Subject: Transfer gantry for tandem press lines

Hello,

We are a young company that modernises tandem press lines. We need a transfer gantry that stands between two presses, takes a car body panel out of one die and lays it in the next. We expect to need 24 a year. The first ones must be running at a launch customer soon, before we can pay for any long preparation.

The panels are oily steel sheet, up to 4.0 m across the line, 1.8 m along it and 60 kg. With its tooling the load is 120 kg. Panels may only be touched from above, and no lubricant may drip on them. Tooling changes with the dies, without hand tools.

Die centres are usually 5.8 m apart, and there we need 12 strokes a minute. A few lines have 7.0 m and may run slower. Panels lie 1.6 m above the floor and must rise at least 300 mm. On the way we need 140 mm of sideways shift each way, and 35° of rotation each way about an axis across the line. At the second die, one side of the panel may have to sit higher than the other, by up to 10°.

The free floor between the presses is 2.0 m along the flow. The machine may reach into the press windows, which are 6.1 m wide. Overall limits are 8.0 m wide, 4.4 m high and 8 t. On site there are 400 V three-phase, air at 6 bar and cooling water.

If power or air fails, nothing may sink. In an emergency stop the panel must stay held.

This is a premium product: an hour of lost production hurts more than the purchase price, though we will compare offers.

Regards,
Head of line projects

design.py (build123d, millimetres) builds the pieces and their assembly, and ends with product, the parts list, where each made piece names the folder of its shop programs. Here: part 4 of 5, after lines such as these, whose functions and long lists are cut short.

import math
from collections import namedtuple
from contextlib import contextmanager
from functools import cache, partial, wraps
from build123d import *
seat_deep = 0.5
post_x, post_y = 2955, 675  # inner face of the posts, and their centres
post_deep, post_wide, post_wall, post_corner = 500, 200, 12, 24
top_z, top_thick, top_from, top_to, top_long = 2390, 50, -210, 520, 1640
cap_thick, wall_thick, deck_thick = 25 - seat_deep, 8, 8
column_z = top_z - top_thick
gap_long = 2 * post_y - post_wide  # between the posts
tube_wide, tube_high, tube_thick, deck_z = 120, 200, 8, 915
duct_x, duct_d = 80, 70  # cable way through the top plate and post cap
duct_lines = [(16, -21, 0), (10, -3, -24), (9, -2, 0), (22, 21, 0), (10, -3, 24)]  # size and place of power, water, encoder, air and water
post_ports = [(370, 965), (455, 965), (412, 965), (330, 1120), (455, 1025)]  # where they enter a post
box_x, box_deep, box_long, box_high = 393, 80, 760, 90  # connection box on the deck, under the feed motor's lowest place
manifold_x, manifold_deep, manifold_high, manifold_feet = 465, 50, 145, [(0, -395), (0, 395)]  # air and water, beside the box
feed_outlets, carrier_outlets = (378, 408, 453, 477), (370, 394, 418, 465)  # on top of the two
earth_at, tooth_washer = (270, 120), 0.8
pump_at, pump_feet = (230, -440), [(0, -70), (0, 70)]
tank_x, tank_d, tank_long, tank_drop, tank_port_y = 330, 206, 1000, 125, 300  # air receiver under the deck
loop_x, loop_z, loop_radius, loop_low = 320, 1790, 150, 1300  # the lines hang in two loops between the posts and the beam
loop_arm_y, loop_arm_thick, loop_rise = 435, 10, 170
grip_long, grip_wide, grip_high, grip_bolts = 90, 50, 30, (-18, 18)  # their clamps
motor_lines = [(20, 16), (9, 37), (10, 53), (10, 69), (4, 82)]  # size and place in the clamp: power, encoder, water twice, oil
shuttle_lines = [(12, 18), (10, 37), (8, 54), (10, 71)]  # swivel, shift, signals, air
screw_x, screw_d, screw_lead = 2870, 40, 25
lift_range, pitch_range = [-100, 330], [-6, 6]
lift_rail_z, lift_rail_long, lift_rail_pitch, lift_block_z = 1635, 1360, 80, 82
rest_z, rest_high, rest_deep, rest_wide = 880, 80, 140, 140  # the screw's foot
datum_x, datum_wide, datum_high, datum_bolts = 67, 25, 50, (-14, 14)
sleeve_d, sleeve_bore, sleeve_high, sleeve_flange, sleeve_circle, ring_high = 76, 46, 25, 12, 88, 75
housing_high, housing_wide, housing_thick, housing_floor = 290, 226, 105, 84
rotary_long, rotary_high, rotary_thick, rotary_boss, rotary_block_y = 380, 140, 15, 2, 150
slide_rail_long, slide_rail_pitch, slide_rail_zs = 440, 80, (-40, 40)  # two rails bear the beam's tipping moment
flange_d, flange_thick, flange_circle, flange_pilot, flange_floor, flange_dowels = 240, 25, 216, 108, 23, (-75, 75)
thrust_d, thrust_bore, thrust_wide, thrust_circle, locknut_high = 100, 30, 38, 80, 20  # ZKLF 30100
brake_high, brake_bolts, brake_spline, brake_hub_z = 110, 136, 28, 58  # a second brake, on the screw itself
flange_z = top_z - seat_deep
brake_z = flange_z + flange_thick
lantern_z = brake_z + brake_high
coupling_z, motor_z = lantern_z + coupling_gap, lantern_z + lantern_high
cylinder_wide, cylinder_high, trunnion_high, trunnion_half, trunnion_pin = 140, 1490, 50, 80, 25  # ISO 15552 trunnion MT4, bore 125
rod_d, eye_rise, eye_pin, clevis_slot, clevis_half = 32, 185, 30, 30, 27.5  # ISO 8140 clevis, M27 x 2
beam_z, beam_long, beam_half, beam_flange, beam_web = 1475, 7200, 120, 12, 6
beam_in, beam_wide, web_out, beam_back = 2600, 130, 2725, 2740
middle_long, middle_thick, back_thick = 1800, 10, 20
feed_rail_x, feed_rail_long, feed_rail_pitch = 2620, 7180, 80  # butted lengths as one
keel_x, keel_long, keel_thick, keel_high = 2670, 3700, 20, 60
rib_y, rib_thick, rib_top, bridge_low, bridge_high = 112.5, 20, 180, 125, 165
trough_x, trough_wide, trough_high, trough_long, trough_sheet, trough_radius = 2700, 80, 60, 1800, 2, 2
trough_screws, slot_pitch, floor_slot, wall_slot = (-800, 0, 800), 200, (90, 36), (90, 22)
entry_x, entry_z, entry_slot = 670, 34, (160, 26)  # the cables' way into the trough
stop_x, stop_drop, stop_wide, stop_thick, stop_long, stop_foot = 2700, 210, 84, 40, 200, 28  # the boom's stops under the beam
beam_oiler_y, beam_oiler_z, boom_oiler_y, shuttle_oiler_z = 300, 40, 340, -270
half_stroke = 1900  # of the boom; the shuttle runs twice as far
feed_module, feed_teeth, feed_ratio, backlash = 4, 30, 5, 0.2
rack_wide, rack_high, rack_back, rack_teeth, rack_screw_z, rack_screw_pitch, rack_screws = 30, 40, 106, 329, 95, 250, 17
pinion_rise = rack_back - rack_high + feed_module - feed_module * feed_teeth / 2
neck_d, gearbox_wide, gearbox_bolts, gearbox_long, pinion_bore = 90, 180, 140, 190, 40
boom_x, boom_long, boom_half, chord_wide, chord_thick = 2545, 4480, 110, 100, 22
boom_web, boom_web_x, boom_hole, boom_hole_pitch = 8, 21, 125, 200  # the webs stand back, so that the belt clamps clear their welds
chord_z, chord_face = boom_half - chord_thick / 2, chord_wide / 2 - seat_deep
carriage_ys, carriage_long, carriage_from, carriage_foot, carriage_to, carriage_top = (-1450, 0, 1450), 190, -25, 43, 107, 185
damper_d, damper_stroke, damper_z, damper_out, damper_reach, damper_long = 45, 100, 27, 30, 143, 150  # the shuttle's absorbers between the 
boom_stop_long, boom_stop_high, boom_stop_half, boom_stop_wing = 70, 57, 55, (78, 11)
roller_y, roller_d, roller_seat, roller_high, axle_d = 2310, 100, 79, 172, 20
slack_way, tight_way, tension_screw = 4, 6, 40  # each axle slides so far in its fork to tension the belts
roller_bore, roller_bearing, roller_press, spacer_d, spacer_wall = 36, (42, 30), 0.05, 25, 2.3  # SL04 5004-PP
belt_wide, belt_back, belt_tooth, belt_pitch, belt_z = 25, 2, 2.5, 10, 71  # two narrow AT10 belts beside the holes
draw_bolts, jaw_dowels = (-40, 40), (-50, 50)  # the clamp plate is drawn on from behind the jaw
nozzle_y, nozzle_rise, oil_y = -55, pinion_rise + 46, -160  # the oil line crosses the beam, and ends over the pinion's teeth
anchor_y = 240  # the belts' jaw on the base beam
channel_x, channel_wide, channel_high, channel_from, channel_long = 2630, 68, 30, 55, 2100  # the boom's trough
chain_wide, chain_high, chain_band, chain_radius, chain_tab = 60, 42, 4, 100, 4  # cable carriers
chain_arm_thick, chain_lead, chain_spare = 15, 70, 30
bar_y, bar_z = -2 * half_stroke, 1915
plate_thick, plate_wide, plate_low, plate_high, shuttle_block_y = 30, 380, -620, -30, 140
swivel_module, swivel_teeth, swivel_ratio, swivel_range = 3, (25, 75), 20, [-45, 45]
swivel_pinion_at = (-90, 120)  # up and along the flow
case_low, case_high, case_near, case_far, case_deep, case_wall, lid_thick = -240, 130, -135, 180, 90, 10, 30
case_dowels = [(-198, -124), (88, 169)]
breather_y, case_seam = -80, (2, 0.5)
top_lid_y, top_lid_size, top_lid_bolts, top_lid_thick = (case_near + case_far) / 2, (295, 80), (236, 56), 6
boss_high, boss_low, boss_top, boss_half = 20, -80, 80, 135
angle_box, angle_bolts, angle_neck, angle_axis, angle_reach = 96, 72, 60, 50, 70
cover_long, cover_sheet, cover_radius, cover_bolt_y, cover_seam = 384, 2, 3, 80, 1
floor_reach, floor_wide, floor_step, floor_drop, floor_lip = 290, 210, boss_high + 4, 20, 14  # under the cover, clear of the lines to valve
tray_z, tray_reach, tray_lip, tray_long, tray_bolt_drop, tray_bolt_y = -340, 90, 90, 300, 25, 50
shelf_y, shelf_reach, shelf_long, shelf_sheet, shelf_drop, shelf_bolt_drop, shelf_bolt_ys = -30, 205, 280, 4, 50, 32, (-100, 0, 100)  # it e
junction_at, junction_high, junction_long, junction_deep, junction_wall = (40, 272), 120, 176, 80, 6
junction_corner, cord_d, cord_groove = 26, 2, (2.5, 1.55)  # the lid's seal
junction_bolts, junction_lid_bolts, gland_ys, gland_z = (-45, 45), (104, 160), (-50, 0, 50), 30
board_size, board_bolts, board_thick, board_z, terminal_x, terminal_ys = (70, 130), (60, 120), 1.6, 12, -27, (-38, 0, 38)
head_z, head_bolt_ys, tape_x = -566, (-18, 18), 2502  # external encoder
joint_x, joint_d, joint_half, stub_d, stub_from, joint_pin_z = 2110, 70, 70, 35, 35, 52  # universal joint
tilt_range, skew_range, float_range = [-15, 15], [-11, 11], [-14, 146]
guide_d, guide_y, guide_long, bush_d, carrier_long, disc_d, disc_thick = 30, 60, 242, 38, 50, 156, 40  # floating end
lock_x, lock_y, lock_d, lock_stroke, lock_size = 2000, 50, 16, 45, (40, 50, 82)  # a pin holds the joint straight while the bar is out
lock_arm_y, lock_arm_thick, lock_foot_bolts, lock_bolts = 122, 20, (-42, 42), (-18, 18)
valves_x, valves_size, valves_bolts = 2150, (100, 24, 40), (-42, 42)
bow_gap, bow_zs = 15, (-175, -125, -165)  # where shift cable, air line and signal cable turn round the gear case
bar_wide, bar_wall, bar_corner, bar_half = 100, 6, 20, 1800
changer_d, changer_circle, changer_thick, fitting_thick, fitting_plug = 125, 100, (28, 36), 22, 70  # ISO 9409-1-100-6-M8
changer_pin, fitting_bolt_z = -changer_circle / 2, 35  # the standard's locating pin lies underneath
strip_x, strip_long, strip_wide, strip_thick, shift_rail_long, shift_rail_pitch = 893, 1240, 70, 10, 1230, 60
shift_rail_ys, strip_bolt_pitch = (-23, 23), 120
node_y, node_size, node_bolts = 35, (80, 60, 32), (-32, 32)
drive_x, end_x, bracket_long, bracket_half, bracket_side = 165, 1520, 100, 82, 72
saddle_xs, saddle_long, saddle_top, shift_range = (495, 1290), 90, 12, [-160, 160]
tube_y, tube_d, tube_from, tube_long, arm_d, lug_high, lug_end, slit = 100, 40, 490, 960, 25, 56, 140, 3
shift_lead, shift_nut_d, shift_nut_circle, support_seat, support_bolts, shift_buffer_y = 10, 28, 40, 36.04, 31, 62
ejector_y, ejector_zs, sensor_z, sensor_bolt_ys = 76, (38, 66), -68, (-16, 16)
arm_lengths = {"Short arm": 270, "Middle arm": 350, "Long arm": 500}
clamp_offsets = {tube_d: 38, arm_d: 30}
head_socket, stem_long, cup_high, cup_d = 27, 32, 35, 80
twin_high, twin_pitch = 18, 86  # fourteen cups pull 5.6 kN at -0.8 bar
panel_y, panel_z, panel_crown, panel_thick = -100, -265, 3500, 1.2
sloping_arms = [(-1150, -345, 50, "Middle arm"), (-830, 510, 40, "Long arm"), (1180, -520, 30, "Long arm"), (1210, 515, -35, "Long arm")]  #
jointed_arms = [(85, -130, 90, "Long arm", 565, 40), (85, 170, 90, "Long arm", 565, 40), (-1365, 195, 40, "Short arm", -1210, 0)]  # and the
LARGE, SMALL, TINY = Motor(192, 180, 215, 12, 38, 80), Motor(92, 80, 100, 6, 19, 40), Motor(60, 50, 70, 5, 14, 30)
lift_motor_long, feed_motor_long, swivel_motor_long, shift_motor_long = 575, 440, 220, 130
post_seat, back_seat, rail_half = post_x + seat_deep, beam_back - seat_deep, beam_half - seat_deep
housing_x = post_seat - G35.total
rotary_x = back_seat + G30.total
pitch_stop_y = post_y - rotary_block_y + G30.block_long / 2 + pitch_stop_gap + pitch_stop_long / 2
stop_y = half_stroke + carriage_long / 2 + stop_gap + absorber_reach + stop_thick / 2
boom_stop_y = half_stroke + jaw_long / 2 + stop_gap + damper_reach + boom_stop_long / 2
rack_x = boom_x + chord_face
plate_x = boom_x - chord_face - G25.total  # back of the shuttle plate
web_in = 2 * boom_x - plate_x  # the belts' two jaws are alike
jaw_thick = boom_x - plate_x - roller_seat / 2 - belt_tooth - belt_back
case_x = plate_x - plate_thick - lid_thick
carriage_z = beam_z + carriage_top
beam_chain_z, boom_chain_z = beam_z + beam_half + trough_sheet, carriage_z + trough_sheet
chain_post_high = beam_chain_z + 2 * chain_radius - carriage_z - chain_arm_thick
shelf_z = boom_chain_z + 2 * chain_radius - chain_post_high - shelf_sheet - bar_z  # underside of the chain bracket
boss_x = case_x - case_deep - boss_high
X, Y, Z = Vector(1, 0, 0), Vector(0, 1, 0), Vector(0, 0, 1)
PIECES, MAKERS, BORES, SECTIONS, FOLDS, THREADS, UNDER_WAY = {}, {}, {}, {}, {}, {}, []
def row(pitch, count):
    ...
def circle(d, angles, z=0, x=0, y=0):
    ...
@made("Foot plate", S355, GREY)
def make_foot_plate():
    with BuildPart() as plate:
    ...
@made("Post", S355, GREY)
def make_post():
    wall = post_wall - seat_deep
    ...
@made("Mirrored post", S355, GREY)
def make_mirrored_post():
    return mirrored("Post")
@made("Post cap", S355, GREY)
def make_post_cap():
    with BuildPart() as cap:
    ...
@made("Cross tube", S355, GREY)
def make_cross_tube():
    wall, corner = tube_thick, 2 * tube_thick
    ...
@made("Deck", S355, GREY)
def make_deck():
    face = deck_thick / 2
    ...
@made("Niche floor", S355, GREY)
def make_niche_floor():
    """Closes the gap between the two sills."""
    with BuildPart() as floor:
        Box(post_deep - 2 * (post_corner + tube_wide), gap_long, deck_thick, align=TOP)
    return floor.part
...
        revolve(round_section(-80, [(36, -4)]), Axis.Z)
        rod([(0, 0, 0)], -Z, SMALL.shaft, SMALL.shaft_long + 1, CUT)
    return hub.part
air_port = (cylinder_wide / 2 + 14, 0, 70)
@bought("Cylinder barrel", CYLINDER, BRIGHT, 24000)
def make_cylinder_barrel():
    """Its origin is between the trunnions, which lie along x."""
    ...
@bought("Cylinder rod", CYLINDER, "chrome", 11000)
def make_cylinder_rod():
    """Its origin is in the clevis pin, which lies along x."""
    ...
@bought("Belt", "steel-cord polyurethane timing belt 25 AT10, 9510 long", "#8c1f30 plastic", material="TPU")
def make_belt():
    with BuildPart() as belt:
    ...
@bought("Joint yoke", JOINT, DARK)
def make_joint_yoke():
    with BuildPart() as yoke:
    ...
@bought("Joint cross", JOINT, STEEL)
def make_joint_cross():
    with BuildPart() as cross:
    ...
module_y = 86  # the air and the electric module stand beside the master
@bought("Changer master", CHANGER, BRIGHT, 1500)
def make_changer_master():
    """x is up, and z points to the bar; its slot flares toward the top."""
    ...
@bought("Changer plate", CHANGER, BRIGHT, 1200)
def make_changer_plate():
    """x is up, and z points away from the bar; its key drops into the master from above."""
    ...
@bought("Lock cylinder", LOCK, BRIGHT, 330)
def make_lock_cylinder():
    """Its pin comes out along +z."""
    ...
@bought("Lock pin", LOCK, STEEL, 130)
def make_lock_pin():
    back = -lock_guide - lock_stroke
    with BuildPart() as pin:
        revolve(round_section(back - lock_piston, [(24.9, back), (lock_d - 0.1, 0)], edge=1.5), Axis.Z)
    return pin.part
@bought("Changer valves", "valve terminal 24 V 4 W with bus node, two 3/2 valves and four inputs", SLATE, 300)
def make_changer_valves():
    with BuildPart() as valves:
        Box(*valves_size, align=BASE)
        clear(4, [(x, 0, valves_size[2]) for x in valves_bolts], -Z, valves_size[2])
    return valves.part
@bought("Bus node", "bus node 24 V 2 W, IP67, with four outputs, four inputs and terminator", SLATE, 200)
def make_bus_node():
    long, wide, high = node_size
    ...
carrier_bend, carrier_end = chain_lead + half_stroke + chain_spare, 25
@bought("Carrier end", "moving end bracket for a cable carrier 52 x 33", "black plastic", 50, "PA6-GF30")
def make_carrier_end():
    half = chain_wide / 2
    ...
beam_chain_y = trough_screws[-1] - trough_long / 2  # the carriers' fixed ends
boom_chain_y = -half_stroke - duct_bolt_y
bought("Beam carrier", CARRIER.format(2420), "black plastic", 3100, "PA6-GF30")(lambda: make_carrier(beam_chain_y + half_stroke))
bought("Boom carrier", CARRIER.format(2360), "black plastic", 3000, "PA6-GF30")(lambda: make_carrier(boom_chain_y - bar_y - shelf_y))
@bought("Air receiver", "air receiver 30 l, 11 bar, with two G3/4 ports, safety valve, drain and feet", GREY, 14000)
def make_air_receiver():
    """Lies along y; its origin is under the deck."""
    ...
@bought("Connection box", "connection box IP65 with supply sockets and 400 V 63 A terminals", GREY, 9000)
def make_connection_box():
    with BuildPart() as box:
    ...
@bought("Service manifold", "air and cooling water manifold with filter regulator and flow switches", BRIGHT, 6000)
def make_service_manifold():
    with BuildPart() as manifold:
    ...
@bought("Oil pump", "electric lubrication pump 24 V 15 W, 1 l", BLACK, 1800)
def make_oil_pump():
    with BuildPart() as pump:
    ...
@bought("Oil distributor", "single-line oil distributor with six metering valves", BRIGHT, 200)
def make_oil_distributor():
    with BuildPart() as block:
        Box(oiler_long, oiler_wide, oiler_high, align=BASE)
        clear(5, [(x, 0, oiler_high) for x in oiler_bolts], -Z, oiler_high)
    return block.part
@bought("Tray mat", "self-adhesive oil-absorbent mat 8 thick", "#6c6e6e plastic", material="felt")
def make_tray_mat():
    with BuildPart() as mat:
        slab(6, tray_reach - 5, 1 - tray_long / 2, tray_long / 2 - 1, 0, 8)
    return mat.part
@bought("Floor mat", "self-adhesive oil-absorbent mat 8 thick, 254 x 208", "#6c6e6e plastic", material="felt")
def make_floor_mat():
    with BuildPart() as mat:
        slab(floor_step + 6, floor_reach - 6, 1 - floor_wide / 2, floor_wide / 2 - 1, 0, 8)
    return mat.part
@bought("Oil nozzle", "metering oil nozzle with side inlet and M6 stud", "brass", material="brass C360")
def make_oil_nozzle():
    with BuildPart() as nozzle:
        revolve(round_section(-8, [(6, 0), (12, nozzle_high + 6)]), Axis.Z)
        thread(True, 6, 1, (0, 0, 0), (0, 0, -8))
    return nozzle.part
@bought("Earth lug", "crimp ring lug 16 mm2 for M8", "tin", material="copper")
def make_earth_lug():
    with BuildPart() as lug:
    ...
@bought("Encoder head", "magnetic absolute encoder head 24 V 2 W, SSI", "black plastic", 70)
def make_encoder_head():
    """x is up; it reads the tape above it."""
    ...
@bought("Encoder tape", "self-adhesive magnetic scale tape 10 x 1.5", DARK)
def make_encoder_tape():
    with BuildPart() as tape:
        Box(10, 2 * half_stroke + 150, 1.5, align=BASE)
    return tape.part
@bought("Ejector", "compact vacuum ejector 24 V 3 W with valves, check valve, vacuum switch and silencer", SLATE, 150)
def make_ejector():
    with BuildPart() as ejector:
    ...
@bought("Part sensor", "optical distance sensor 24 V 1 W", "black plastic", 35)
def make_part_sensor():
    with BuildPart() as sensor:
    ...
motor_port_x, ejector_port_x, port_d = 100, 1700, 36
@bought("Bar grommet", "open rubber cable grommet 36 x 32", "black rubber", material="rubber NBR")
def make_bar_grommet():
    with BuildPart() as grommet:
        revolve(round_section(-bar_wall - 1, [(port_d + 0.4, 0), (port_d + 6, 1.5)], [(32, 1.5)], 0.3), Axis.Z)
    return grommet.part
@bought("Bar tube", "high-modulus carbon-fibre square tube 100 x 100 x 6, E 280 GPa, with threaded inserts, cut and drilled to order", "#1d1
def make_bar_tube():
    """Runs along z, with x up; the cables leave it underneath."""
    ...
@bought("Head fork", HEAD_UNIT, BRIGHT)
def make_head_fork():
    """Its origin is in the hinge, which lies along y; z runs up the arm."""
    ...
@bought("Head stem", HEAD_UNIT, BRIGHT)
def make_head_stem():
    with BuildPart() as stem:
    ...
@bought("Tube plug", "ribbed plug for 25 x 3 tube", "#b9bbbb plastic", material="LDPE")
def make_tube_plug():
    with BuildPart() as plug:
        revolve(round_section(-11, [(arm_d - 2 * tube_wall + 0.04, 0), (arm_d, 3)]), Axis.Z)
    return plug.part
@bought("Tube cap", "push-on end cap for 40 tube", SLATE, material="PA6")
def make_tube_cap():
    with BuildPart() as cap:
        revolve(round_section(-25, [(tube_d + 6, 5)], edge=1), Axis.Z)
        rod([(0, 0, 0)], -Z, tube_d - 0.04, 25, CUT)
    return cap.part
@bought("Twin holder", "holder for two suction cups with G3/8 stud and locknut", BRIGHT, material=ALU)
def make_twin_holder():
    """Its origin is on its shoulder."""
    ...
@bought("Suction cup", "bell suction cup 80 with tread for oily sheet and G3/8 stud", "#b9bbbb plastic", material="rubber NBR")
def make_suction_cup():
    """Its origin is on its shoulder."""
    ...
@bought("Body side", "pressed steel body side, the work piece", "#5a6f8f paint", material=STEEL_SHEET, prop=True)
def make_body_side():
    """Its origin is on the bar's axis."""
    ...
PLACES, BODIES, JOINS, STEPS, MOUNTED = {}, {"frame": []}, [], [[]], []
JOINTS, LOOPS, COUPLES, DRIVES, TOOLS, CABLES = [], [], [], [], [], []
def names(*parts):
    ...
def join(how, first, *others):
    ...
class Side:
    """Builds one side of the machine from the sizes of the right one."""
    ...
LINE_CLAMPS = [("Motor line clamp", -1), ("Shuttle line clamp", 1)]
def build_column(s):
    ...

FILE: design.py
def build_lift(s):
    """Two screws a side: together they lift the beam, and apart they pitch it."""
    ends = {"front": -post_y, "rear": post_y}
    foot_rings, rotary_plates, motors = {}, {}, {}
    for end, y in ends.items():
        s.body = "frame"
        s.screw(s.fit("Lift rail", (post_seat, y, lift_rail_z), -X, 40, Z, -X), 25)
        s.screw(s.fit("Screw foot", (screw_x, y, rest_z), -X, 40), 100)
        s.screw(s.fit("Datum block", (screw_x + datum_x, y - rest_wide / 2, rest_z - rest_high / 2), -Y, 20, Z, -Y), 35)
        _, foot_rings[end] = s.fit_bearing(6205, (screw_x, y, foot_bearing_z), Z, Z, 30, f"{end} screw")
        sleeve = s.fit("Stop sleeve", (screw_x, y, rest_z), Z, 20)
        s.screw(sleeve, 25)
        join("glue", sleeve, s.fit("Stop ring", (screw_x, y, rest_z + sleeve_high), Z, 20))
        s.body = f"{end} slide"
        for z in (-lift_block_z, lift_block_z):
            s.fit("Lift block", (post_seat, y, beam_z + z), Z, 1100, Z, -X)
        s.screw(s.fit("Nut housing", (housing_x, y, beam_z), -X, 60, Z, -X), 80)
        carried, ring_at = "beam" if end == "front" else "rear plate", (housing_x - housing_floor, y, beam_z)
        outer, _ = s.fit_unit(-X, 40, ("Pivot outer ring", ring_at, Z, -X, None), ("Pivot inner ring", ring_at, Z, -X, carried))
        s.screw(outer, 30)
        rotary_plates[end] = s.fit("Rotary plate", (rotary_x, y, beam_z), -X, 30, Z, X, carried)
        s.screw(rotary_plates[end], 25, "ring")
    s.body = "frame"
    top = s.fit("Top plate", (post_x, 0, column_z), Z, 60)
    s.screw(top, 70)
    join("press", top, *[s.fit("Duct grommet", (post_x + duct_x, y, top_z), Z, 30) for y in ends.values()])
    for end, y in ends.items():
        turning = f"{end} screw"
        nut_at = (screw_x, y, beam_z + housing_high / 2)
        screw, nut = s.fit_unit(Z, 1600, ("Lift screw", (screw_x, y, 0), X, Z, turning), ("Lift nut", nut_at, X, Z, f"{end} slide"))
        s.screw(nut, 30)
        join("press", screw, foot_rings[end])
        flange = s.fit("Bearing flange", (screw_x, y, flange_z), Z, 200)
        s.screw(flange, 45)
        outer, _ = s.fit_unit(Z, 170, ("Thrust outer ring", (screw_x, y, thrust_z), X, Z, None), ("Thrust inner ring", (screw_x, y, thrust_z), X, Z, turning))
        s.screw(outer, 55)
        s.fit("Screw locknut", (screw_x, y, thrust_z + thrust_wide), Z, 130, body=turning)
        join("press", top, *[s.fit("Flange dowel", spot, Z, 45) for spot in circle(flange_circle, flange_dowels, brake_z - 40, screw_x, y)])
        brake, _ = s.fit_unit(Z, 170, ("Screw brake", (screw_x, y, brake_z), X, Z, None), ("Brake rotor", (screw_x, y, brake_z), X, Z, turning))
        s.screw(brake, 70)
        coupling = s.fit("Lift coupling", (screw_x, y, coupling_z), Z, 50, body=turning)
        s.screw(s.fit("Lantern", (screw_x, y, lantern_z), Z, 130), 80)
        motors[end] = s.fit_unit(Z, 100, ("Lift motor", (screw_x, y, motor_z), X, Z, None), ("Lift rotor", (screw_x, y, motor_z), X, Z, turning))
        s.screw(motors[end][0], 40, sideways=150)
        join("clamp", coupling, screw, motors[end][1])
        lift = "lift" if end == "front" else "rear lift"
        s.joint(lift, "slide", "frame", f"{end} slide", (screw_x, y, beam_z), Z, range=lift_range if end == "front" else rear_range)
        s.joint(turning, "hinge", "frame", turning, (screw_x, y, beam_z), Z)
        s.couple(turning, lift, -360 / screw_lead, screw, nut, unit=True)
    s.joint("pitch", "hinge", "front slide", "beam", (rotary_x, -post_y, beam_z), X, range=pitch_range)
    s.joint("compensator", "slide", "beam", "rear plate", (rotary_x, post_y, beam_z), Y, range=[-1, 10])
    s.loop("rear slide", "rear plate", (housing_x - housing_floor, post_y, beam_z), X)
    s.drive("lift", motors["front"], 15800, 33900, 1000)
    s.drive("pitch", motors["rear"], 21300, 45700, 40, **{"with": s.own("lift")})  # the same force, 1350 from the pivot
    return rotary_plates


pitch_rise = round(2 * post_y * math.tan(math.radians(pitch_range[1])))
rear_range = [lift_range[0] - pitch_rise, lift_range[1] + pitch_rise]


def weld_beam(s):
    """The beam is straightened, and both rail seats are then ground in one clamping, parallel within 0.03."""
    back = s.fit("Back plate", (beam_back, 0, beam_z), X, 30, Z, X)
    flanges = {}
    for up in (-1, 1):
        for way in (-1, 1):
            flanges[up, way] = s.fit("Mirrored beam flange" if up == way else "Beam flange", (beam_in, 0, beam_z + up * (beam_half - beam_flange / 2)), Z * up, 30, X, Y * way)
    middle = s.fit("Middle web", (web_in + middle_thick / 2, 0, beam_z), -X, 50, Z, X)
    for way in (-1, 1):
        webs = [s.fit("Beam web", (x, 0, beam_z), out, 50, Y * way, X) for x, out in ((web_in + beam_web / 2, -X), (web_out - beam_web / 2, X))]
        cap = s.fit("Beam end cap", ((web_in + web_out) / 2, way * beam_long / 2, beam_z), Y * way, 20, X, Y * way)
        for up in (-1, 1):
            join("weld", flanges[up, way], *webs, cap, middle, back)
        join("weld", middle, webs[0])
        join("weld", back, webs[1])
    for up in (-1, 1):
        join("weld", flanges[up, -1], flanges[up, 1])
    keel = s.fit("Keel", (keel_x, 0, beam_z - beam_half), -Z, 20)
    join("weld", keel, flanges[-1, -1], flanges[-1, 1])
    ribs = [s.fit("Balance rib", (beam_back, y, beam_z), X, 20) for y in (-rib_y, rib_y)]
    join("weld", back, *ribs)
    bridge = s.fit("Balance bridge", (screw_x, 0, beam_z + eye_rise), Z, 80, Z, X)
    join("weld", bridge, *ribs)
    join("weld", back, *[s.fit("Loop arm", (beam_back, way * loop_arm_y, beam_z), X, 20) for way in (-1, 1)])
    join("press", bridge, s.fit("Eye bush", (screw_x, 0, beam_z + eye_rise), X, 35, Z, X))
    return back, middle


def build_feed_drive(s):
    # The pinion stands with a tooth in the rack's nearest gap.
    lean = math.remainder(half_stroke, math.pi * feed_module) / (feed_module * feed_teeth / 2)
    tooth, z = Z * math.cos(lean) - Y * math.sin(lean), beam_z + pinion_rise
    at, motor_at = (back_seat, 0, z), (back_seat + gearbox_long, 0, z)
    case, output, hub = s.fit_unit(X, 350, ("Feed gearbox", at, Z, X, None), ("Feed output", at, tooth, X, "feed pinion"), ("Feed input", at, Z, X, "feed rotor"))
    s.screw(case, 40, sideways=150)
    motor = s.fit_unit(X, 100, ("Feed motor", motor_at, -Y, X, None), ("Feed rotor", motor_at, Z, X, "feed rotor"))
    s.screw(motor[0], 40, sideways=150)
    join("clamp", hub, motor[1])
    pinion = s.fit("Feed pinion", (rack_x, 0, z), -X, 50, tooth, X, "feed pinion")
    s.screw(s.fit("Pinion washer", (rack_x, 0, z), -X, 20, Z, -X, "feed pinion"), 25)
    s.joint("feed pinion", "hinge", "beam", "feed pinion", at, X)
    s.joint("feed rotor", "hinge", "beam", "feed rotor", at, X)
    s.couple("feed rotor", "feed pinion", feed_ratio, hub, output, unit=True)
    s.drive("feed", motor, 5500, 9900, 3650)
    return pinion

def fit_belt_clamp(s, at, way):
    """The clamp plate stays loose on its dowels until the belts are in."""
    jaw, top = s.fit("Belt jaw", at, way, 50, Z, way), at + way * (jaw_thick + belt_back)
    s.screw(jaw, 50)
    join("press", jaw, *[s.fit("Dowel", top + Y * y - way * 15, way, 20, Z, way) for y in jaw_dowels])
    s.fit("Clamp plate", top, way, 20, Z, way)
    return jaw


def build_beam(s, rotary_plates):
    s.body = "beam"
    with s.aside("base beam", -X, 900):
        back, middle = weld_beam(s)
        for up in (-1, 1):
            face = beam_z + up * rail_half
            s.screw(s.fit("Feed rail", (feed_rail_x, 0, face), Z * up, 30, Y, Z * up), 20)
            for y in carriage_ys[::-1]:
                s.fit("Feed block", (feed_rail_x, y - half_stroke, face), -Y, beam_long / 2 + y - half_stroke + 100, Y, Z * up, "boom")
        for y in row(trough_long, 4):
            sheet = s.fit("Slotted trough" if y < 0 else "Plain trough", (trough_x, y, beam_z + beam_half), Z, 20, Y)
            for n, along in enumerate(trough_screws):
                if y + along != beam_chain_y:
                    s.screw(sheet, 12, f"screw {n}", "Button")
            if y == trough_long / 2:
                join("press", sheet, s.fit("Slot grommet", (trough_x + trough_wide / 2, y - entry_x, beam_z + beam_half + entry_z), X, 10, Y, X))
        for z in slide_rail_zs:
            s.screw(s.fit("Slide rail", (back_seat, post_y, beam_z + z), X, 30, Y, X), 25)
            for y in (-rotary_block_y, rotary_block_y):
                s.fit("Slide block", (back_seat, post_y + y, beam_z + z), Y * math.copysign(1, y), 140, Y, X, "rear plate")
        s.screw(s.fit("Pitch stop", (back_seat, pitch_stop_y, beam_z), X, 45, Y, X), 40)
        for name, way in LINE_CLAMPS:
            block = Vector(stop_x, way * stop_y, beam_z - stop_drop)
            s.screw(s.fit("Stop block", (stop_x, block.Y, beam_z - beam_half), -Z, 30, X, -Z), 40)
            s.fit("Boom absorber", block - Y * way * stop_thick / 2, Y * -way, 150, X, Y * -way)
            s.fit("Absorber nut", block + Y * way * stop_thick / 2, Y * way, 110, X, Y * way)
            s.fit("Lift buffer", (screw_x, way * rib_y, beam_z + rib_top), Z, 20)
            s.screw(s.fit("Oil distributor", (beam_back, way * beam_oiler_y, beam_z + beam_oiler_z), X, 20, Y, X), 30)
            s.screw(s.fit(name, (beam_back + loop_reach, way * (loop_arm_y + loop_arm_thick / 2), beam_z + loop_rise), Y * way, 20, X, Y * way), 100, "arm")
        s.fit("Oil nozzle", (web_in, nozzle_y, beam_z + nozzle_rise), -X, 12, Y, -X)
        pinion = build_feed_drive(s)
        jaw = fit_belt_clamp(s, Vector(web_in, anchor_y, beam_z), -X)
        for y in (-rotary_block_y, rotary_block_y):
            pad = s.fit("Pivot pad", (back_seat, y - post_y, beam_z), X, 20, Z, X)
            dowel = s.fit("Pivot dowel", (rotary_x + rotary_thick, y - post_y, beam_z), X, 75, Z, -X)
            join("press", dowel, back, pad, rotary_plates["front"])
    s.screw(rotary_plates["rear"], 20, "beam", sideways=300, before=[X * -200])
    s.screw(rotary_plates["front"], 70, "beam", sideways=300, before=[X * -200])
    return pinion, jaw, middle


def build_balancer(s):
    """An air cylinder hangs on trunnions, and bears the beam's weight."""
    pivot, eye = (screw_x, 0, top_z + trunnion_high), (screw_x, 0, beam_z + eye_rise)
    s.fit_unit(Z, 800, ("Cylinder barrel", pivot, X, Z, "cylinder"), ("Cylinder rod", eye, X, Z, "rod"))
    for way in (-1, 1):
        at = (screw_x + way * trunnion_half, 0, pivot[2])
        with s.aside(f"{'outer' if way > 0 else 'inner'} trunnion support", X * way, 30):
            support = s.fit("Trunnion support", at, X * way, 30, Z, X * way, "frame")
            join("press", support, s.fit("Trunnion bush", at, X * way, 30, Z, X * way, "frame"))
        s.screw(support, 40)
    s.fit("Clevis pin", eye, X, 70, Z, X, "rod")
    washer = s.place("Pinion washer", (screw_x - clevis_half, 0, eye[2]), Z, -X, "rod")
    STEPS[-1].append({"put": [washer.name], "path": [s.xyz(X * -40), [0, 0, 60], s.xyz(X * -200)]})
    s.screw(washer, 25)
    s.joint("trunnion", "hinge", "frame", "cylinder", pivot, X, range=[-4, 4])
    s.joint("piston", "slide", "cylinder", "rod", eye, Z, range=rear_range)
    s.loop("rod", "beam", eye, X)


def fit_chain_post(s, holder, at, screw):
    s.fit("Chain post", at, Z, 20, Y)
    s.screw(holder, screw, "post")
    s.screw(s.fit("Carrier end", at + Z * chain_post_high, Z, 20, Y), 16)


def build_boom(s, pinion):
    s.body, y0 = "boom", -half_stroke
    with s.aside("boom", -X, 200):
        low = s.fit("Bottom chord", (boom_x, y0, beam_z - chord_z), Z, 30, X, -Z)
        webs = [s.fit("Boom web", (boom_x + x, y0, beam_z), Z, 20, Y * way, X) for x in (-boom_web_x, boom_web_x) for way in (-1, 1)]
        top = s.fit("Top chord", (boom_x, y0, beam_z + chord_z), Z, 20)
        join("weld", low, *webs)
        join("weld", top, *webs)
        join("weld", *webs[:2])
        join("weld", *webs[2:])
        inner = boom_x - boom_web_x - boom_web / 2
        stops = [s.fit("Boom stop", (inner, y0 + way * boom_stop_y, beam_z), -X, 40, Z, -X) for way in (-1, 1)]
        for web, stop in zip(webs, stops):
            join("weld", web, stop)
        for way, stop in zip((-1, 1), stops):
            front = Vector(inner - damper_out, y0 + way * (boom_stop_y - boom_stop_long / 2), beam_z)
            join("glue", stop, *[s.fit("Shuttle absorber", front + Z * z, Y * -way, damper_long + 5, X, Y * -way) for z in (-damper_z, damper_z)])
        s.screw(s.fit("Oil distributor", (boom_x, y0 + boom_oiler_y, beam_z + boom_half), Z, 20, Y), 30)
        rack = s.fit("Rack", (rack_x + rack_wide / 2, y0, beam_z + rack_back), X, 20, Y, -Z)
        s.screw(rack, 45)
        for z in (beam_z - chord_z, beam_z + chord_z):
            s.screw(s.fit("Boom rail", (boom_x - chord_face, y0, z), -X, 30, Y, -X), 25)
            for y in (shuttle_block_y, -shuttle_block_y):
                s.fit("Boom block", (boom_x - chord_face, bar_y + y, z), -Y, 550, Y, -X, "shuttle")
        join("glue", low, s.fit("Encoder tape", (tape_x, y0, beam_z - boom_half), -Z, 10, X, -Z))
        rollers = []
        for end, way in (("front", -1), ("rear", 1)):
            y, turning = y0 + way * roller_y, f"{end} roller"
            fork = s.fit("Roller fork", (boom_x, y0 + way * boom_long / 2, beam_z), Y * way, 20, Y * way)
            s.screw(fork, 100)
            with s.aside(turning, Y * way, 120):
                rollers.append(s.fit("Roller", (boom_x, y, beam_z), Z, 20, body=turning))
                for up in (-1, 1):
                    at = (boom_x, y, beam_z + up * roller_high / 2)
                    if up > 0:
                        s.fit("Roller spacer", (boom_x, y, beam_z - roller_high / 2 + roller_bearing[1]), Z, roller_high)
                    outer, _ = s.fit_unit(Z * up, 35, ("Outer ring 5004", at, X, Z * -up, turning), ("Inner ring 5004", at, X, Z * -up, None))
                    join("press", rollers[-1], outer)
                    s.fit("Shim", at, Z * up, 10, X, Z * up)
            s.fit("Roller axle", (boom_x, y, beam_z), Z, 2 * boom_half + 5, Y * way)
            s.screw(fork, tension_screw, "tension")
            s.joint(turning, "hinge", "boom", turning, (boom_x, y, beam_z), Z)
    for up in (-1, 1):
        for y in carriage_ys:
            s.fit("Carriage shim", (boom_x, y0 + y, beam_z + up * (boom_half - seat_deep)), Z * up, 60, X, Z * up)
            carriage = s.fit("Carriage", (boom_x, y0 + y, beam_z + up * boom_half), Z * up, 60, X, Z * up)
            s.screw(carriage, 50, "boom")
            s.screw(carriage, 20, "block")
    s.screw(s.fit("Striker", (boom_x, y0, beam_z - boom_half), -Z, 90, X, -Z), 100)
    with s.aside("chain arm", Z, 20):
        arm = s.fit("Chain arm", (boom_x, y0, carriage_z), Z, 20)
        fit_chain_post(s, arm, Vector(trough_x, y0, carriage_z + chain_arm_thick), 25)
    s.screw(arm, 25)
    s.screw(s.fit("Boom trough", (channel_x, y0 - channel_from - channel_long / 2, carriage_z), Z, 20, -Y), 12, "screw 1", "Button")
    s.joint("feed", "slide", "beam", "boom", (feed_rail_x, y0, beam_z), Y, range=[0, 2 * half_stroke])
    s.couple("feed pinion", "feed", -360 / (math.pi * feed_module * feed_teeth), pinion, rack)
    return rollers


def build_shuttle(s, rollers, beam_jaw, middle_web):
    s.body = "shuttle"
    with s.aside("shuttle", -X, 120):
        plate = s.fit("Shuttle plate", (plate_x, bar_y, bar_z), -X, 40, Z, -X)
        jaw = fit_belt_clamp(s, Vector(plate_x, bar_y, beam_z), X)
        s.screw(s.fit("Encoder head", (plate_x, bar_y, bar_z + head_z), X, 20, Z, X), 14)
        s.screw(s.fit("Oil distributor", (plate_x, bar_y, bar_z + shuttle_oiler_z), X, 20, Y, X), 30)
    s.screw(plate, 30, "blocks")
    belts = [s.place("Belt", (boom_x, -half_stroke, beam_z + z), Y, Z, "boom") for z in (-belt_z, belt_z)]
    STEPS[-1].append({"put": names(*belts), "in_place": "threaded"})
    s.screw(plate, 65, "belts")
    s.screw(middle_web, 65, further=110)
    tray_at = Vector(plate_x - plate_thick, bar_y, bar_z + tray_z)
    tray = s.fit("Drip tray", tray_at, -X, 20, -X)
    s.screw(tray, 12, kind="Button")
    join("glue", tray, s.fit("Tray mat", tray_at + Z * trough_sheet, Z, 100, -X))
    s.joint("shuttle", "slide", "boom", "shuttle", (plate_x, bar_y, beam_z), Y, range=[0, 2 * half_stroke])
    # The belts stand still on the base beam, so the shuttle runs as far on the boom as the boom does on the beam.
    turn = s.hand * 360 / (math.pi * (roller_seat + 2 * belt_tooth + belt_back))
    s.couple("front roller", "feed", -turn, rollers[0], beam_jaw, belt=belts[0].name)
    COUPLES.append({"follows": s.own("rear roller"), "drive": s.own("front roller"), "between": names(*rollers[::-1]), "belt": belts[0].name})
    s.couple("shuttle", "front roller", -1 / turn, jaw, rollers[0], belt=belts[0].name)
    return plate


def build_swivel(s, plate):
    s.body = "shuttle"
    up, along = swivel_pinion_at
    y, z, centre = bar_y + along, bar_z + up, (joint_x, bar_y, bar_z)
    facing = math.atan2(along, up)
    turn = facing + math.pi + 2 * math.pi * (facing * swivel_teeth[1] / (2 * math.pi) % 1 + 0.5) / swivel_teeth[0]
    tooth = Z * math.cos(turn) + Y * math.sin(turn)
    motor_at, pinion_x = (plate_x + angle_axis, y - angle_reach, z), plate_x + angle_shoulder - swivel_pinion_wide
    with s.aside("swivel drive", X, 120):
        _, output, hub = s.fit_unit(X, 120, ("Angle gearbox", (plate_x, y, z), -Y, X, None), ("Angle output", (plate_x, y, z), tooth, X, "swivel pinion"), ("Angle input", motor_at, Z, -Y, "swivel rotor"))
        motor = s.fit_unit(-Y, 50, ("Swivel motor", motor_at, X, -Y, None), ("Swivel rotor", motor_at, Z, -Y, "swivel rotor"))
        s.screw(motor[0], 20, sideways=150)
        join("clamp", hub, motor[1])
    s.screw(plate, 35, "gearbox")
    lid = s.fit("Case lid", (case_x, bar_y, bar_z), -X, 80, Z, -X)
    s.screw(lid, 45)
    join("press", lid, *[s.fit("Dowel", (case_x + 12, bar_y + v, bar_z + u), -X, 20, Z, -X) for u, v in case_dowels])
    pinion = s.fit("Swivel pinion", (pinion_x, y, z), -X, 30, tooth, X, "swivel pinion")
    s.screw(s.fit("End washer", (pinion_x, y, z), -X, 10, Z, -X, "swivel pinion"), 16)
    at = lambda along_shaft: (joint_x + along_shaft, bar_y, bar_z)
    with s.aside("gear case", -X, 60):
        case = s.fit("Gear case", (case_x, bar_y, bar_z), X, 20, Z, -X)
        join("press", case, s.fit("Shaft seal", at(bearing_z - 11), -X, 20, Z, X))
        join("press", case, s.fit_bearing(6210, at(bearing_z), X, X, 110, "swivel")[0])
        s.body = "swivel"
        with s.aside("swivel shaft", -X, 150):
            shaft = s.fit("Floating shaft" if s.hand > 0 else "Fixed shaft", centre, -X, 20, Z, X)
            for across in (-guide_y, guide_y) if s.hand > 0 else ():
                s.fit("Guide rod", (joint_x + guide_tip, bar_y + across, bar_z), -X, guide_seat + 5, Z, X)
            s.screw(shaft, 25)
        s.fit("Shaft spacer", at(bearing_z + front_bearing[2]), X, 110, Z, X)
        gear = s.fit("Swivel gear", at(gear_z), X, 60, Z, X)
        s.body = "shuttle"
        s.fit_bearing(6207, at(gear_z + gear_hub), X, X, 40, "swivel")
        s.fit("Shaft locknut", at(gear_z + gear_hub + 17), X, 20, Z, X, "swivel")
    s.screw(case, 90)
    s.screw(s.fit("Case top", (case_x - case_deep / 2, bar_y + top_lid_y, bar_z + case_high), Z, 10, Y), 14)
    s.fit("Breather", (case_x - case_deep / 2, bar_y + breather_y, bar_z + case_high), Z, 15)
    s.joint("swivel", "hinge", "shuttle", "swivel", centre, X, range=swivel_range)
    s.joint("swivel pinion", "hinge", "shuttle", "swivel pinion", (plate_x, y, z), X)
    s.joint("swivel rotor", "hinge", "shuttle", "swivel rotor", motor_at, Y)
    s.couple("swivel pinion", "swivel", -swivel_teeth[1] / swivel_teeth[0], pinion, gear)
    s.couple("swivel rotor", "swivel pinion", s.hand * swivel_ratio, hub, output, unit=True)
    s.drive("swivel", motor, 216, 650, 300)  # 4 and 12 N m through 60:1
    return shaft


def build_carriers(s):
    s.body = "shuttle"
    with s.aside("chain bracket", -Y, 500):
        shelf = s.fit("Chain bracket", (plate_x, bar_y + shelf_y, bar_z + shelf_z), X, 20)
        fit_chain_post(s, shelf, Vector(channel_x, bar_y + shelf_y, bar_z + shelf_z + shelf_sheet), 16)
    s.screw(shelf, 16, "plate")
    for name, at, body in [("Beam carrier", (trough_x, beam_chain_y, beam_chain_z), "beam"), ("Boom carrier", (channel_x, boom_chain_y, boom_chain_z), "boom")]:
        carrier = s.place(name, at, -Y, Z, body)
        STEPS[-1].append({"put": [carrier.name], "in_place": "threaded"})
        s.screw(carrier, 16, kind="Button")


def build_lock(s):
    """The pin enters the bar flange before the changer lets go, so that the master waits in place for the next bar."""
    s.body, at = "shuttle", (lock_x, bar_y + lock_y, bar_z)
    s.screw(s.fit("Lock arm", (boss_x, bar_y + lock_arm_y, bar_z), -X, 20, -X, Y), 30)
    s.screw(s.fit("Changer valves", (valves_x, bar_y + lock_arm_y, bar_z - lock_size[1] / 2), -Z, 20, X, -Z), 50)
    lock = s.fit_unit(-X, 20, ("Lock cylinder", at, X, -Y, None), ("Lock pin", at, X, -Y, "lock pin"))
    s.screw(lock[0], 55)
    s.joint("lock", "slide", "shuttle", "lock pin", at, -Y, range=[0, lock_stroke])
    s.drive("lock", lock, 250, 250, 200, brake=False)  # 6 bar on a bore of 25, less its spring


def build_bar_end(s, shaft):
    """A universal joint lets the bar slope and skew; the right one floats on two guide rods."""
    centre, at = (joint_x, bar_y, bar_z), lambda out, y=0: (joint_x + out, bar_y + y, bar_z)
    stub = shaft
    if s.hand > 0:
        with s.aside("float carrier", -X, guide_long):
            stub = s.fit("Float carrier", centre, X, 20, Z, X, "float")
            for y in (-guide_y, guide_y):
                join("press", stub, s.fit("Guide bush", at(joint_half, y), X, carrier_long + 5, Z, X, "float"))
        for y in (-guide_y, guide_y):
            washer = s.fit("End washer", at(guide_tip, y), -X, 10, Z, -X, "swivel")
            s.screw(washer, 16)
        s.joint("float", "slide", "swivel", "float", centre, -X, range=float_range)
    build_lock(s)
    with s.aside("joint", -X, 150):
        flange = s.fit("Bar flange", centre, X, 20, Z, -X, "bar")
        join("press", flange, s.fit("Diamond pin", (changer_x + 14, bar_y, bar_z + changer_pin), -X, 20, Z, -X, "bar"))
        s.fit("Changer master", (changer_x, bar_y, bar_z), -X, 20, Z, -X, "bar")
        s.screw(flange, 25)
        outer, _, inner = s.fit_unit(X, 50, ("Joint yoke", centre, Z, X, stub.body), ("Joint cross", centre, Z, X, "cross"), ("Joint yoke", centre, Y, -X, "bar"))
        join("press", s.fit("Cross pin", at(-joint_pin_z, -joint_d / 2), -Y, joint_d + 5, X, Y, "bar"), inner, flange)
    join("press", s.fit("Cross pin", Vector(at(joint_pin_z)) - Z * joint_d / 2, Z, joint_d + 5, X, Z, stub.body), outer, stub)
    s.joint("tilt", "hinge", stub.body, "cross", centre, Y, range=tilt_range)
    if s.hand > 0:
        for up in (-1, 1):
            s.loop("cross", "bar", Vector(centre) + Z * up * 27, Z)
    else:
        s.joint("skew", "hinge", "cross", "bar", centre, Z, range=skew_range)
    s.body = "shuttle"
    for name, way in (("Joint cover", -Y), ("Mirrored joint cover", Y)):
        s.screw(s.fit(name, (case_x - case_deep, bar_y, bar_z), way, 140, Z, -X), 10, kind="Button")
    under = Vector(case_x - case_deep, bar_y, bar_z + boss_low)
    with s.aside("cover floor", -Z, 20):
        sheet = s.fit("Cover floor", under, -X, 20, -X)
        join("glue", sheet, s.fit("Floor mat", under + Z * (cover_sheet - floor_drop), Z, 20, -X))
    s.screw(sheet, 10, kind="Button")
    box_at = Vector(case_x, bar_y + junction_at[1], bar_z + junction_at[0])
    s.screw(s.fit("Junction box", box_at, -X, 20, Z, -X), 16)
    for y in gland_ys:
        s.fit("Gland", box_at + Vector(-gland_z, y, -junction_high / 2), -Z, 15, X, -Z)
    s.screw(s.fit("Signal board", box_at - X * board_z, -X, junction_deep, Z, -X), 6)
    s.fit("Lid seal", box_at - X * (junction_deep - cord_groove[1]), -X, 10, Z, -X)
    s.screw(s.fit("Junction lid", box_at - X * junction_deep, -X, 10, Z, -X), 10, kind="Button")


def on_bar(x, y=0, z=0):
    return Vector(x, bar_y + y, bar_z + z)


def cup_seat(x, y):
    """The panel's normal between a pair of cups, and the swivel head's hinge above it."""
    slope = math.asin((y - panel_y) / panel_crown)
    normal = Vector(0, math.sin(slope), math.cos(slope))
    point = on_bar(x, panel_y, panel_z - panel_crown) + normal * (panel_crown - 0.5)
    return normal, point + normal * (cup_high + twin_high + stem_long)


def fit_cups(s, arm, hinge, along, normal, angle):
    across = along.cross(normal).normalized()
    fork, _ = s.fit_unit(-along, 40, ("Head fork", hinge, across.cross(along), along, None), ("Head stem", hinge, across.cross(normal), normal, None))
    join("clamp", fork, arm)
    pair, shoulder = X.rotate(Axis((0, 0, 0), normal), s.hand * angle), hinge - normal * stem_long
    s.fit("Twin holder", shoulder, -normal, 15, pair, normal)
    for x in row(twin_pitch, 2):
        s.fit("Suction cup", shoulder + pair * x - normal * twin_high, -normal, 15, pair, normal)


def tangent(centre, axis, offset, hinge, side):
    """The way out to an arm that passes a tube at `offset`, and the way up this arm from its hinge."""
    reach = centre - hinge
    lean = math.degrees(math.asin(offset / reach.length))
    along = max([reach.normalized().rotate(Axis((0, 0, 0), axis), turn) for turn in (-lean, lean)], key=side.dot)
    return (along * reach.dot(along) - reach).normalized(), along


def build_tooling(s):
    """Two saddles carry two tubes; the arms are set on them in slit clamps."""
    nut_saddle = s.fit("Nut saddle", on_bar(saddle_xs[0]), Z, 20, Z, X)
    tubes = {way: s.fit("Tooling tube", on_bar(tube_from, way * tube_y), X, 60, Z, X) for way in (-1, 1)}

    def branch(clamp_name, holder, centre, way, travel, out, along, arm_name, end):
        clamp = s.fit(clamp_name, centre, way, travel, out, along)
        s.screw(clamp, 50 if clamp_name == "Tube clamp" else 35, "tube")
        arm = s.fit(arm_name, end, along, arm_lengths[arm_name] + 60, out, along)
        s.screw(clamp, 35, "arm")
        join("clamp", clamp, holder, arm)
        join("press", arm, s.fit("Tube plug", end + along * arm_lengths[arm_name], along, 15, out, along))
        return arm

    arms = [(x, y, angle, name, x, None) for x, y, angle, name in sloping_arms] + jointed_arms
    for x, y, angle, name, clamp_x, lean in sorted([arm for arm in arms if arm[4] * s.hand > 0], key=lambda arm: abs(arm[4])):
        way = math.copysign(1, y)
        normal, hinge = cup_seat(abs(x), y)
        centre, travel, hose = on_bar(abs(clamp_x), way * tube_y), tube_from + tube_long - abs(clamp_x) + 30, []
        if lean is None:
            out, along = tangent(centre, X, clamp_offsets[tube_d], hinge, Z)
            arm, port = branch("Tube clamp", tubes[way], centre, X, travel, out, along, name, hinge + along * head_socket), X
        else:
            down, out = (-Z).rotate(Axis.X, way * lean), (Y * way).rotate(Axis.X, way * lean)
            top = centre + out * clamp_offsets[tube_d]
            knee = top + down * (hinge - top).dot(down)
            drop = branch("Tube clamp", tubes[way], centre, X, travel, out, -down, "Short arm", knee + down * arm_d)
            out, along = tangent(knee, down, clamp_offsets[arm_d], hinge, out)
            arm, port = branch("Arm clamp", drop, knee, down, 50, out, along, name, hinge + along * head_socket), along
            join("press", drop, s.fit("Tube plug", knee + down * arm_d, down, 15, X, down))
            hose = [knee + X * 60 - Z * 30, knee - along * 90 - Z * 40]
        fit_cups(s, arm, hinge, along, normal, angle)
        lay_vacuum_hose(s, way, abs(clamp_x), hose, hinge - normal * (stem_long - 6), (port - normal * port.dot(normal)).normalized())
    saddles = [nut_saddle, s.fit("Outer saddle", on_bar(saddle_xs[1]), X, tube_from + tube_long - saddle_xs[1] + 60, Z, X)]
    for block in saddles:
        s.screw(block, 50, "clamp")
        join("clamp", block, *tubes.values())
    for way, length in tubes.items():
        join("press", length, s.fit("Tube cap", on_bar(tube_from + tube_long, way * tube_y), X, 30, Z, X))
    return saddles


def build_bar_half(s, bar):
    s.body = "bar"
    support_at, motor_at = on_bar(drive_x + bracket_long, -tube_y), on_bar(drive_x, -tube_y)
    bracket = s.fit("Drive bracket", on_bar(drive_x), X, bar_half, -Y, X)
    strip = s.fit("Rail strip", on_bar(strip_x, 0, bar_wide / 2), Z, 20)
    s.screw(strip, 20, kind="Button")
    rail_z = bar_wide / 2 + strip_thick
    for y in shift_rail_ys:
        s.screw(s.fit("Shift rail", on_bar(strip_x, y, rail_z), Z, 20), 16)
    s.screw(s.fit("Bus node", on_bar(drive_x + bracket_long / 2, -node_y, -bracket_half), -Z, 20, X, -Z), 40)
    with s.aside("shift screw", X, 100):
        screw, nut = s.fit_unit(X, 20, ("Shift screw", support_at, Z, X, "shift screw"), ("Shift nut", on_bar(saddle_xs[0] - saddle_long / 2, -tube_y), -Y, -X, "tooling"))
        support, _ = s.fit_unit(-X, 80, ("Support housing", support_at, -Y, X, None), ("Support inner ring", support_at, Z, X, "shift screw"))
        s.fit("Small locknut", support_at - X * support_pilot, -X, 50, Z, -X, "shift screw")
        coupling = s.fit("Shift coupling", motor_at + X * 13, -X, 30, Z, X, "shift screw")
    s.screw(support, 14)
    motor = s.fit_unit(-X, 35, ("Shift motor", motor_at, -Z, -X, None), ("Shift rotor", motor_at, Z, -X, "shift screw"))
    s.screw(motor[0], 16, sideways=150)
    join("clamp", coupling, screw, motor[1])
    s.fit("Buffer", on_bar(drive_x + bracket_long, shift_buffer_y), X, 15, Z, X)
    s.body = "tooling"
    for x in saddle_xs:
        for y in shift_rail_ys:
            s.fit("Shift block", on_bar(x, y, rail_z), X, end_x - x + 60)
    with s.aside("tooling", X, bar_half):
        saddles = build_tooling(s)
    for block in saddles:
        s.screw(block, 12, "block")
    s.screw(nut, 14)
    s.body = "bar"
    end = s.fit("End bracket", on_bar(end_x), X, bar_half - end_x + 20, Z, X)
    for way in (-1, 1):
        s.fit("Buffer", on_bar(end_x, way * shift_buffer_y), -X, 15, Z, -X)
        s.screw(s.fit("Ejector", on_bar(end_x + bracket_long, way * ejector_y, sum(ejector_zs) / 2), X, 20, Z, X), 50)
    s.screw(s.fit("Part sensor", on_bar(end_x + bracket_long, 0, sensor_z), X, 20, Z, X), 30)
    fitting = s.fit("Bar fitting", on_bar(bar_half), X, fitting_plug + 10, Z, X)
    join("glue", bar, bracket, strip, end, fitting)
    s.screw(bar, 16, "fitting")
    join("press", fitting, s.fit("Diamond pin", on_bar(bar_half + fitting_thick - 12, 0, changer_pin), X, 20, Z, X))
    join("press", bar, *[s.fit("Bar grommet", on_bar(x, 0, -bar_wide / 2), -Z, 10, X, -Z) for x in (motor_port_x, ejector_port_x)])
    s.screw(s.fit("Changer plate", on_bar(bar_half + fitting_thick), X, 20, Z, X), 30)
    s.joint("shift", "slide", "bar", "tooling", on_bar(saddle_xs[0]), X, range=shift_range)
    s.joint("shift screw", "hinge", "bar", "shift screw", support_at, X)
    s.couple("shift screw", "shift", -360 / shift_lead, screw, nut, unit=True)
    s.drive("shift", motor, 718, 2150, 500)  # 1.27 and 3.8 N m on a lead of 10


def build_machine():
    right = Side(1)
    sides = Side(-1), right
    for s in sides:
        build_column(s)
        rotary_plates = build_lift(s)
        pinion, jaw, middle_web = build_beam(s, rotary_plates)
        build_balancer(s)
        rollers = build_boom(s, pinion)
        shaft = build_swivel(s, build_shuttle(s, rollers, jaw, middle_web))
        build_carriers(s)
        build_bar_end(s, shaft)
    with right.aside("bar", Z, 200):
        bar = right.fit("Bar tube", on_bar(0), Z, 20, Z, X, "bar")
        for s in sides:
            build_bar_half(s, bar)
    right.fit("Body side", on_bar(0), -Z, 100, body="tooling")
    TOOLS.append({"on": bar.name, "at": list(on_bar(0, 0, panel_z)), "payload_kg": 120})
    for s in sides:
        lay_column_cables(s)
        lay_carrier_cables(s)
        lay_oil_lines(s)
        lay_bar_cables(s)

def copies(name):
    return [place * MAKERS[name]() for place in PLACES[name]]


def listed_pieces():
    """The parts list, with the threads of what is bought and of what a nut runs on."""
    pieces = {}
    for name in PLACES:
        MAKERS[name]()
        entry, threads = dict(PIECES[name]), list(THREADS[name])
        if "bought" in entry:
            threads += [{"male": False, "d": b.size, "pitch": b.pitch, "from": list(b.at), "to": list(b.at + b.way * b.depth)} for b in BORES[name] if b.kind == "tap"]
        pieces[name] = entry | ({"threads": threads} if threads else {})
    return pieces


# ---------------------------------------------------------------- cables and hoses

POWER, SIGNAL, AIR, WATER, OIL, EARTH = "black rubber", "#3a3c3e plastic", "#b9bcc0 plastic", "#2c3440 plastic", "#b9bcc0 plastic", "#9db53a plastic"
box_top, manifold_top, box_end = deck_z + deck_thick + box_high, deck_z + deck_thick + manifold_high, box_long / 2


def outlet(x, way):
    """From the top of the connection box or of the manifold."""
    top = manifold_top if x > manifold_x - manifold_deep / 2 else box_top
    return [(post_x + x, way * 330, top), (post_x + x, way * 330, manifold_top + 110)]


def hanging_loop(d, way, place, over):
    """Up the back wall, down through the post's clamp, and up through the beam's to the height `over`; the loop rolls as the beam moves."""
    fixed, moving = way * (gap_long / 2 - grip_long + place), way * (loop_arm_y + loop_arm_thick / 2 + place)
    wall, x, top = post_x + post_deep - 20, post_x + loop_x, loop_z + 110
    down = [(wall, fixed, loop_low + 150), (wall, fixed, top), (x, fixed, top), loop_radius, (x, fixed, loop_low)]
    return [*down, "beam", (x - 2 * loop_radius, moving, loop_low), 4 * d, (x - 2 * loop_radius, moving, over)]


def lay_column_cables(s):
    ports = [(post_x + x, z) for x, z in post_ports]
    ducts = [(post_x + duct_x + x, y) for _, x, y in duct_lines]
    (power_x, _, power_z), (encoder_x, _, encoder_z) = motor_plugs(LARGE, lift_motor_long)
    for way in (-1, 1):
        y = way * post_y

        def up_the_post(k, start=None):
            (x, z), (u, v) = ports[k], ducts[k]
            return [*(start or [(x, way * box_end, z)]), (x, y + v, z), (x, y + v, z + 400), (u, y + v, column_z - 300)]

        def to_plug(k, x, across, z, drop):
            u, v = ducts[k]
            return [(u, y + v, motor_z + z - drop), (screw_x + x, y + across, motor_z + z - 45), (screw_x + x, y + across, motor_z + z)]

        s.cable(16, POWER, "frame", *up_the_post(0), *to_plug(0, power_x, 0, power_z, 220))
        s.cable(9, SIGNAL, "frame", *up_the_post(2), *to_plug(2, encoder_x, 0, encoder_z, 110))
        lead = Vector(screw_x + power_x, y + 0.22 * LARGE.wide, motor_z + power_z + 45)
        corner = Vector(lead.X + 15, y + 65, brake_z + brake_high / 2)
        s.cable(5, POWER, "frame", lead, (lead.X, corner.Y + 10, lead.Z), corner + Z * 200, corner, (screw_x + LARGE.wide / 2, corner.Y, corner.Z))
        for k, across in ((1, -30), (4, 30)):
            s.cable(10, WATER, "frame", *up_the_post(k), *to_plug(k, power_x, across, power_z + 12, 220))
    # The receiver feeds the cylinder through the rear post.
    (x, z), (u, v), tank = ports[3], ducts[3], post_x + tank_x
    port = Vector(screw_x, 0, top_z + trunnion_high) + Vector(air_port)
    nipple_z = deck_z + deck_thick + 15
    start = [(tank, tank_port_y, nipple_z), (tank, tank_port_y, z)]
    s.cable(22, AIR, "frame", *up_the_post(3, start), (u, y + v, port.Z), (u + 30, y - 250, port.Z), "cylinder", (u + 30, 0, port.Z), port)
    supply = [(post_x + manifold_x, -180, manifold_top), (post_x + manifold_x, -180, manifold_top + 140), (tank, -180, manifold_top + 140)]
    s.cable(22, AIR, "frame", *supply, (tank, -tank_port_y, manifold_top - 20), (tank, -tank_port_y, nipple_z))
    lug = Vector(post_x + earth_at[0] + 32, earth_at[1], deck_z + deck_thick + tooth_washer + 4.5)
    s.cable(7, EARTH, "frame", (post_x + box_x - box_deep / 2, lug.Y, lug.Z), lug)
    # The front loop reaches the feed motor.
    motor_x, z = back_seat + gearbox_long, beam_z + pinion_rise
    (power_y, _, power_x), (encoder_y, _, encoder_x) = motor_plugs(LARGE, feed_motor_long)
    lines = [(POWER, power_x, power_y, 0, 170), (SIGNAL, encoder_x, encoder_y, 0, 55), (WATER, power_x + 12, power_y, 30, 80), (WATER, power_x + 12, power_y, -30, 80)]
    for k, (x, (d, place), (finish, along, across, up, run)) in enumerate(zip(feed_outlets, motor_lines, lines)):
        plug, over = Vector(motor_x + along, -across, z + up), beam_z + loop_rise + 110 + 20 * k
        s.cable(d, finish, "frame", *outlet(x, -1), *hanging_loop(d, -1, place, over), (plug.X - run, -290 + 20 * k, over), plug - X * run, plug)
    s.cable(6, SIGNAL, "frame", (post_x + box_x - box_deep / 2 - 3, pump_at[1] + 90, deck_z + 40), (post_x + pump_at[0] + 85, pump_at[1] + 90, deck_z + 40), (post_x + pump_at[0] + 85, pump_at[1], deck_z + 40), (post_x + pump_at[0] + 45, pump_at[1], deck_z + 40))


def gland_way(k):
    """From below through one of the junction box's glands to its terminal."""
    x, y = case_x - gland_z, bar_y + junction_at[1] + gland_ys[k]
    floor = bar_z + junction_at[0] - junction_high / 2
    return [(x, y, floor - 120), (x, y, floor + 8), (case_x - board_z - 7, y - gland_ys[k] + terminal_ys[k], floor + 29)]


def round_the_case(k):
    """The lines keep close to the bar's axis, inside the circle that the swivelling panel sweeps."""
    return on_bar(boss_x - bow_gap, case_far, bow_zs[k])


def to_changer(across, up):
    port = on_bar(changer_x, across, up)
    return [on_bar(joint_x - 60, min(across, 0), -180 + up / 3), "bar", port + X * 60, port]


def valve_port(k):
    """From below into the changer's valves."""
    x = valves_x + row(15, 5)[k]
    return [on_bar(x, lock_arm_y, -150 - 12 * k), on_bar(x, lock_arm_y, -lock_size[1] / 2 - valves_size[2])]


carrier_lanes = (-19, -7, 3, 13, 22)
entry_high, entry_ys = beam_z + beam_half + entry_z, [trough_long / 2 - entry_x + y for y in row(26, 5)[::-1]]
beam_run, boom_run = beam_chain_z + chain_high / 2, boom_chain_z + chain_high / 2


def through_beam_carrier(k, d):
    x, bend = trough_x + carrier_lanes[k], beam_chain_y - carrier_bend - chain_radius
    return [3.2 * d, (x, entry_ys[k], entry_high), (x, 0, beam_run), chain_radius, (x, bend, beam_run), (x, bend, beam_run + 2 * chain_radius), "boom", 4 * d]


def through_boom_carrier(k, d):
    x, bend = channel_x + carrier_lanes[k], boom_chain_y - carrier_bend - chain_radius
    return [(x, 70 - half_stroke, boom_run), chain_radius, (x, bend, boom_run), (x, bend, boom_run + 2 * chain_radius), "shuttle", 4 * d]


def lay_carrier_cables(s):
    """Four lines run from the connection box and the manifold through the rear loop and both carriers to the shuttle."""
    (out, _, along), motor_y = motor_plugs(SMALL, swivel_motor_long)[0], bar_y + swivel_pinion_at[1] - angle_reach
    plug, behind = Vector(plate_x + angle_axis + out, motor_y - along, bar_z + swivel_pinion_at[0]), bar_y + plate_wide / 2
    under = lambda y: [(plate_x, y, bar_z - 150), (case_x - gland_z, y, bar_z - 150)]
    gland = gland_way(1)
    ends = [
        (POWER, behind + 10, [(plug.X, behind + 10, plug.Z), plug]),
        (POWER, behind + 40, [*under(behind + 40), round_the_case(0), *to_changer(module_y, -65)]),
        (SIGNAL, gland[0][1], [*under(gland[0][1]), *gland[1:]]),
        (AIR, behind + 60, [*under(behind + 60), round_the_case(1), *valve_port(4)]),
    ]
    for k, ((d, place), (finish, turn_y, end)) in enumerate(zip(shuttle_lines, ends)):
        first, over, turn = trough_x + carrier_lanes[k], beam_z + loop_rise + 90 + 15 * k, 330 - half_stroke
        s.cable(
            d, finish,
            "frame", *outlet(carrier_outlets[k], 1), *hanging_loop(d, 1, place, over),
            (beam_back + loop_reach, entry_ys[k], over), (beam_back + 100, entry_ys[k], entry_high), *through_beam_carrier(k, d),
            (first, turn, beam_run + 2 * chain_radius), (first, turn, boom_run), (first, turn - 130, boom_run), *through_boom_carrier(k, d),
            (channel_x + carrier_lanes[k], turn_y, boom_run + 2 * chain_radius), *end,
        )
    s.cable(8, SIGNAL, "shuttle", *gland_way(0)[::-1], round_the_case(2), *valve_port(3))
    for k, (d, finish, across, up) in enumerate([(10, AIR, -module_y, -65), (6, AIR, -module_y, -35), (8, SIGNAL, module_y, -35)]):
        s.cable(d, finish, "shuttle", *valve_port(k)[::-1], *to_changer(across, up))
    for finish, y, z in [(AIR, lock_arm_y, -40), (SIGNAL, lock_arm_y - 8, -54)]:
        s.cable(4, finish, "shuttle", on_bar(valves_x - valves_size[0] / 2, y, z - 4), on_bar(lock_x, y, z - 4), on_bar(lock_x, y, -lock_size[1] / 2))
    head = Vector(plate_x + 20, bar_y + 12, bar_z + head_z - 6)
    x, y, _ = gland_way(2)[0]
    s.cable(5, SIGNAL, "shuttle", head, (head.X, y, head.Z), (x, y, head.Z), *gland_way(2)[1:])
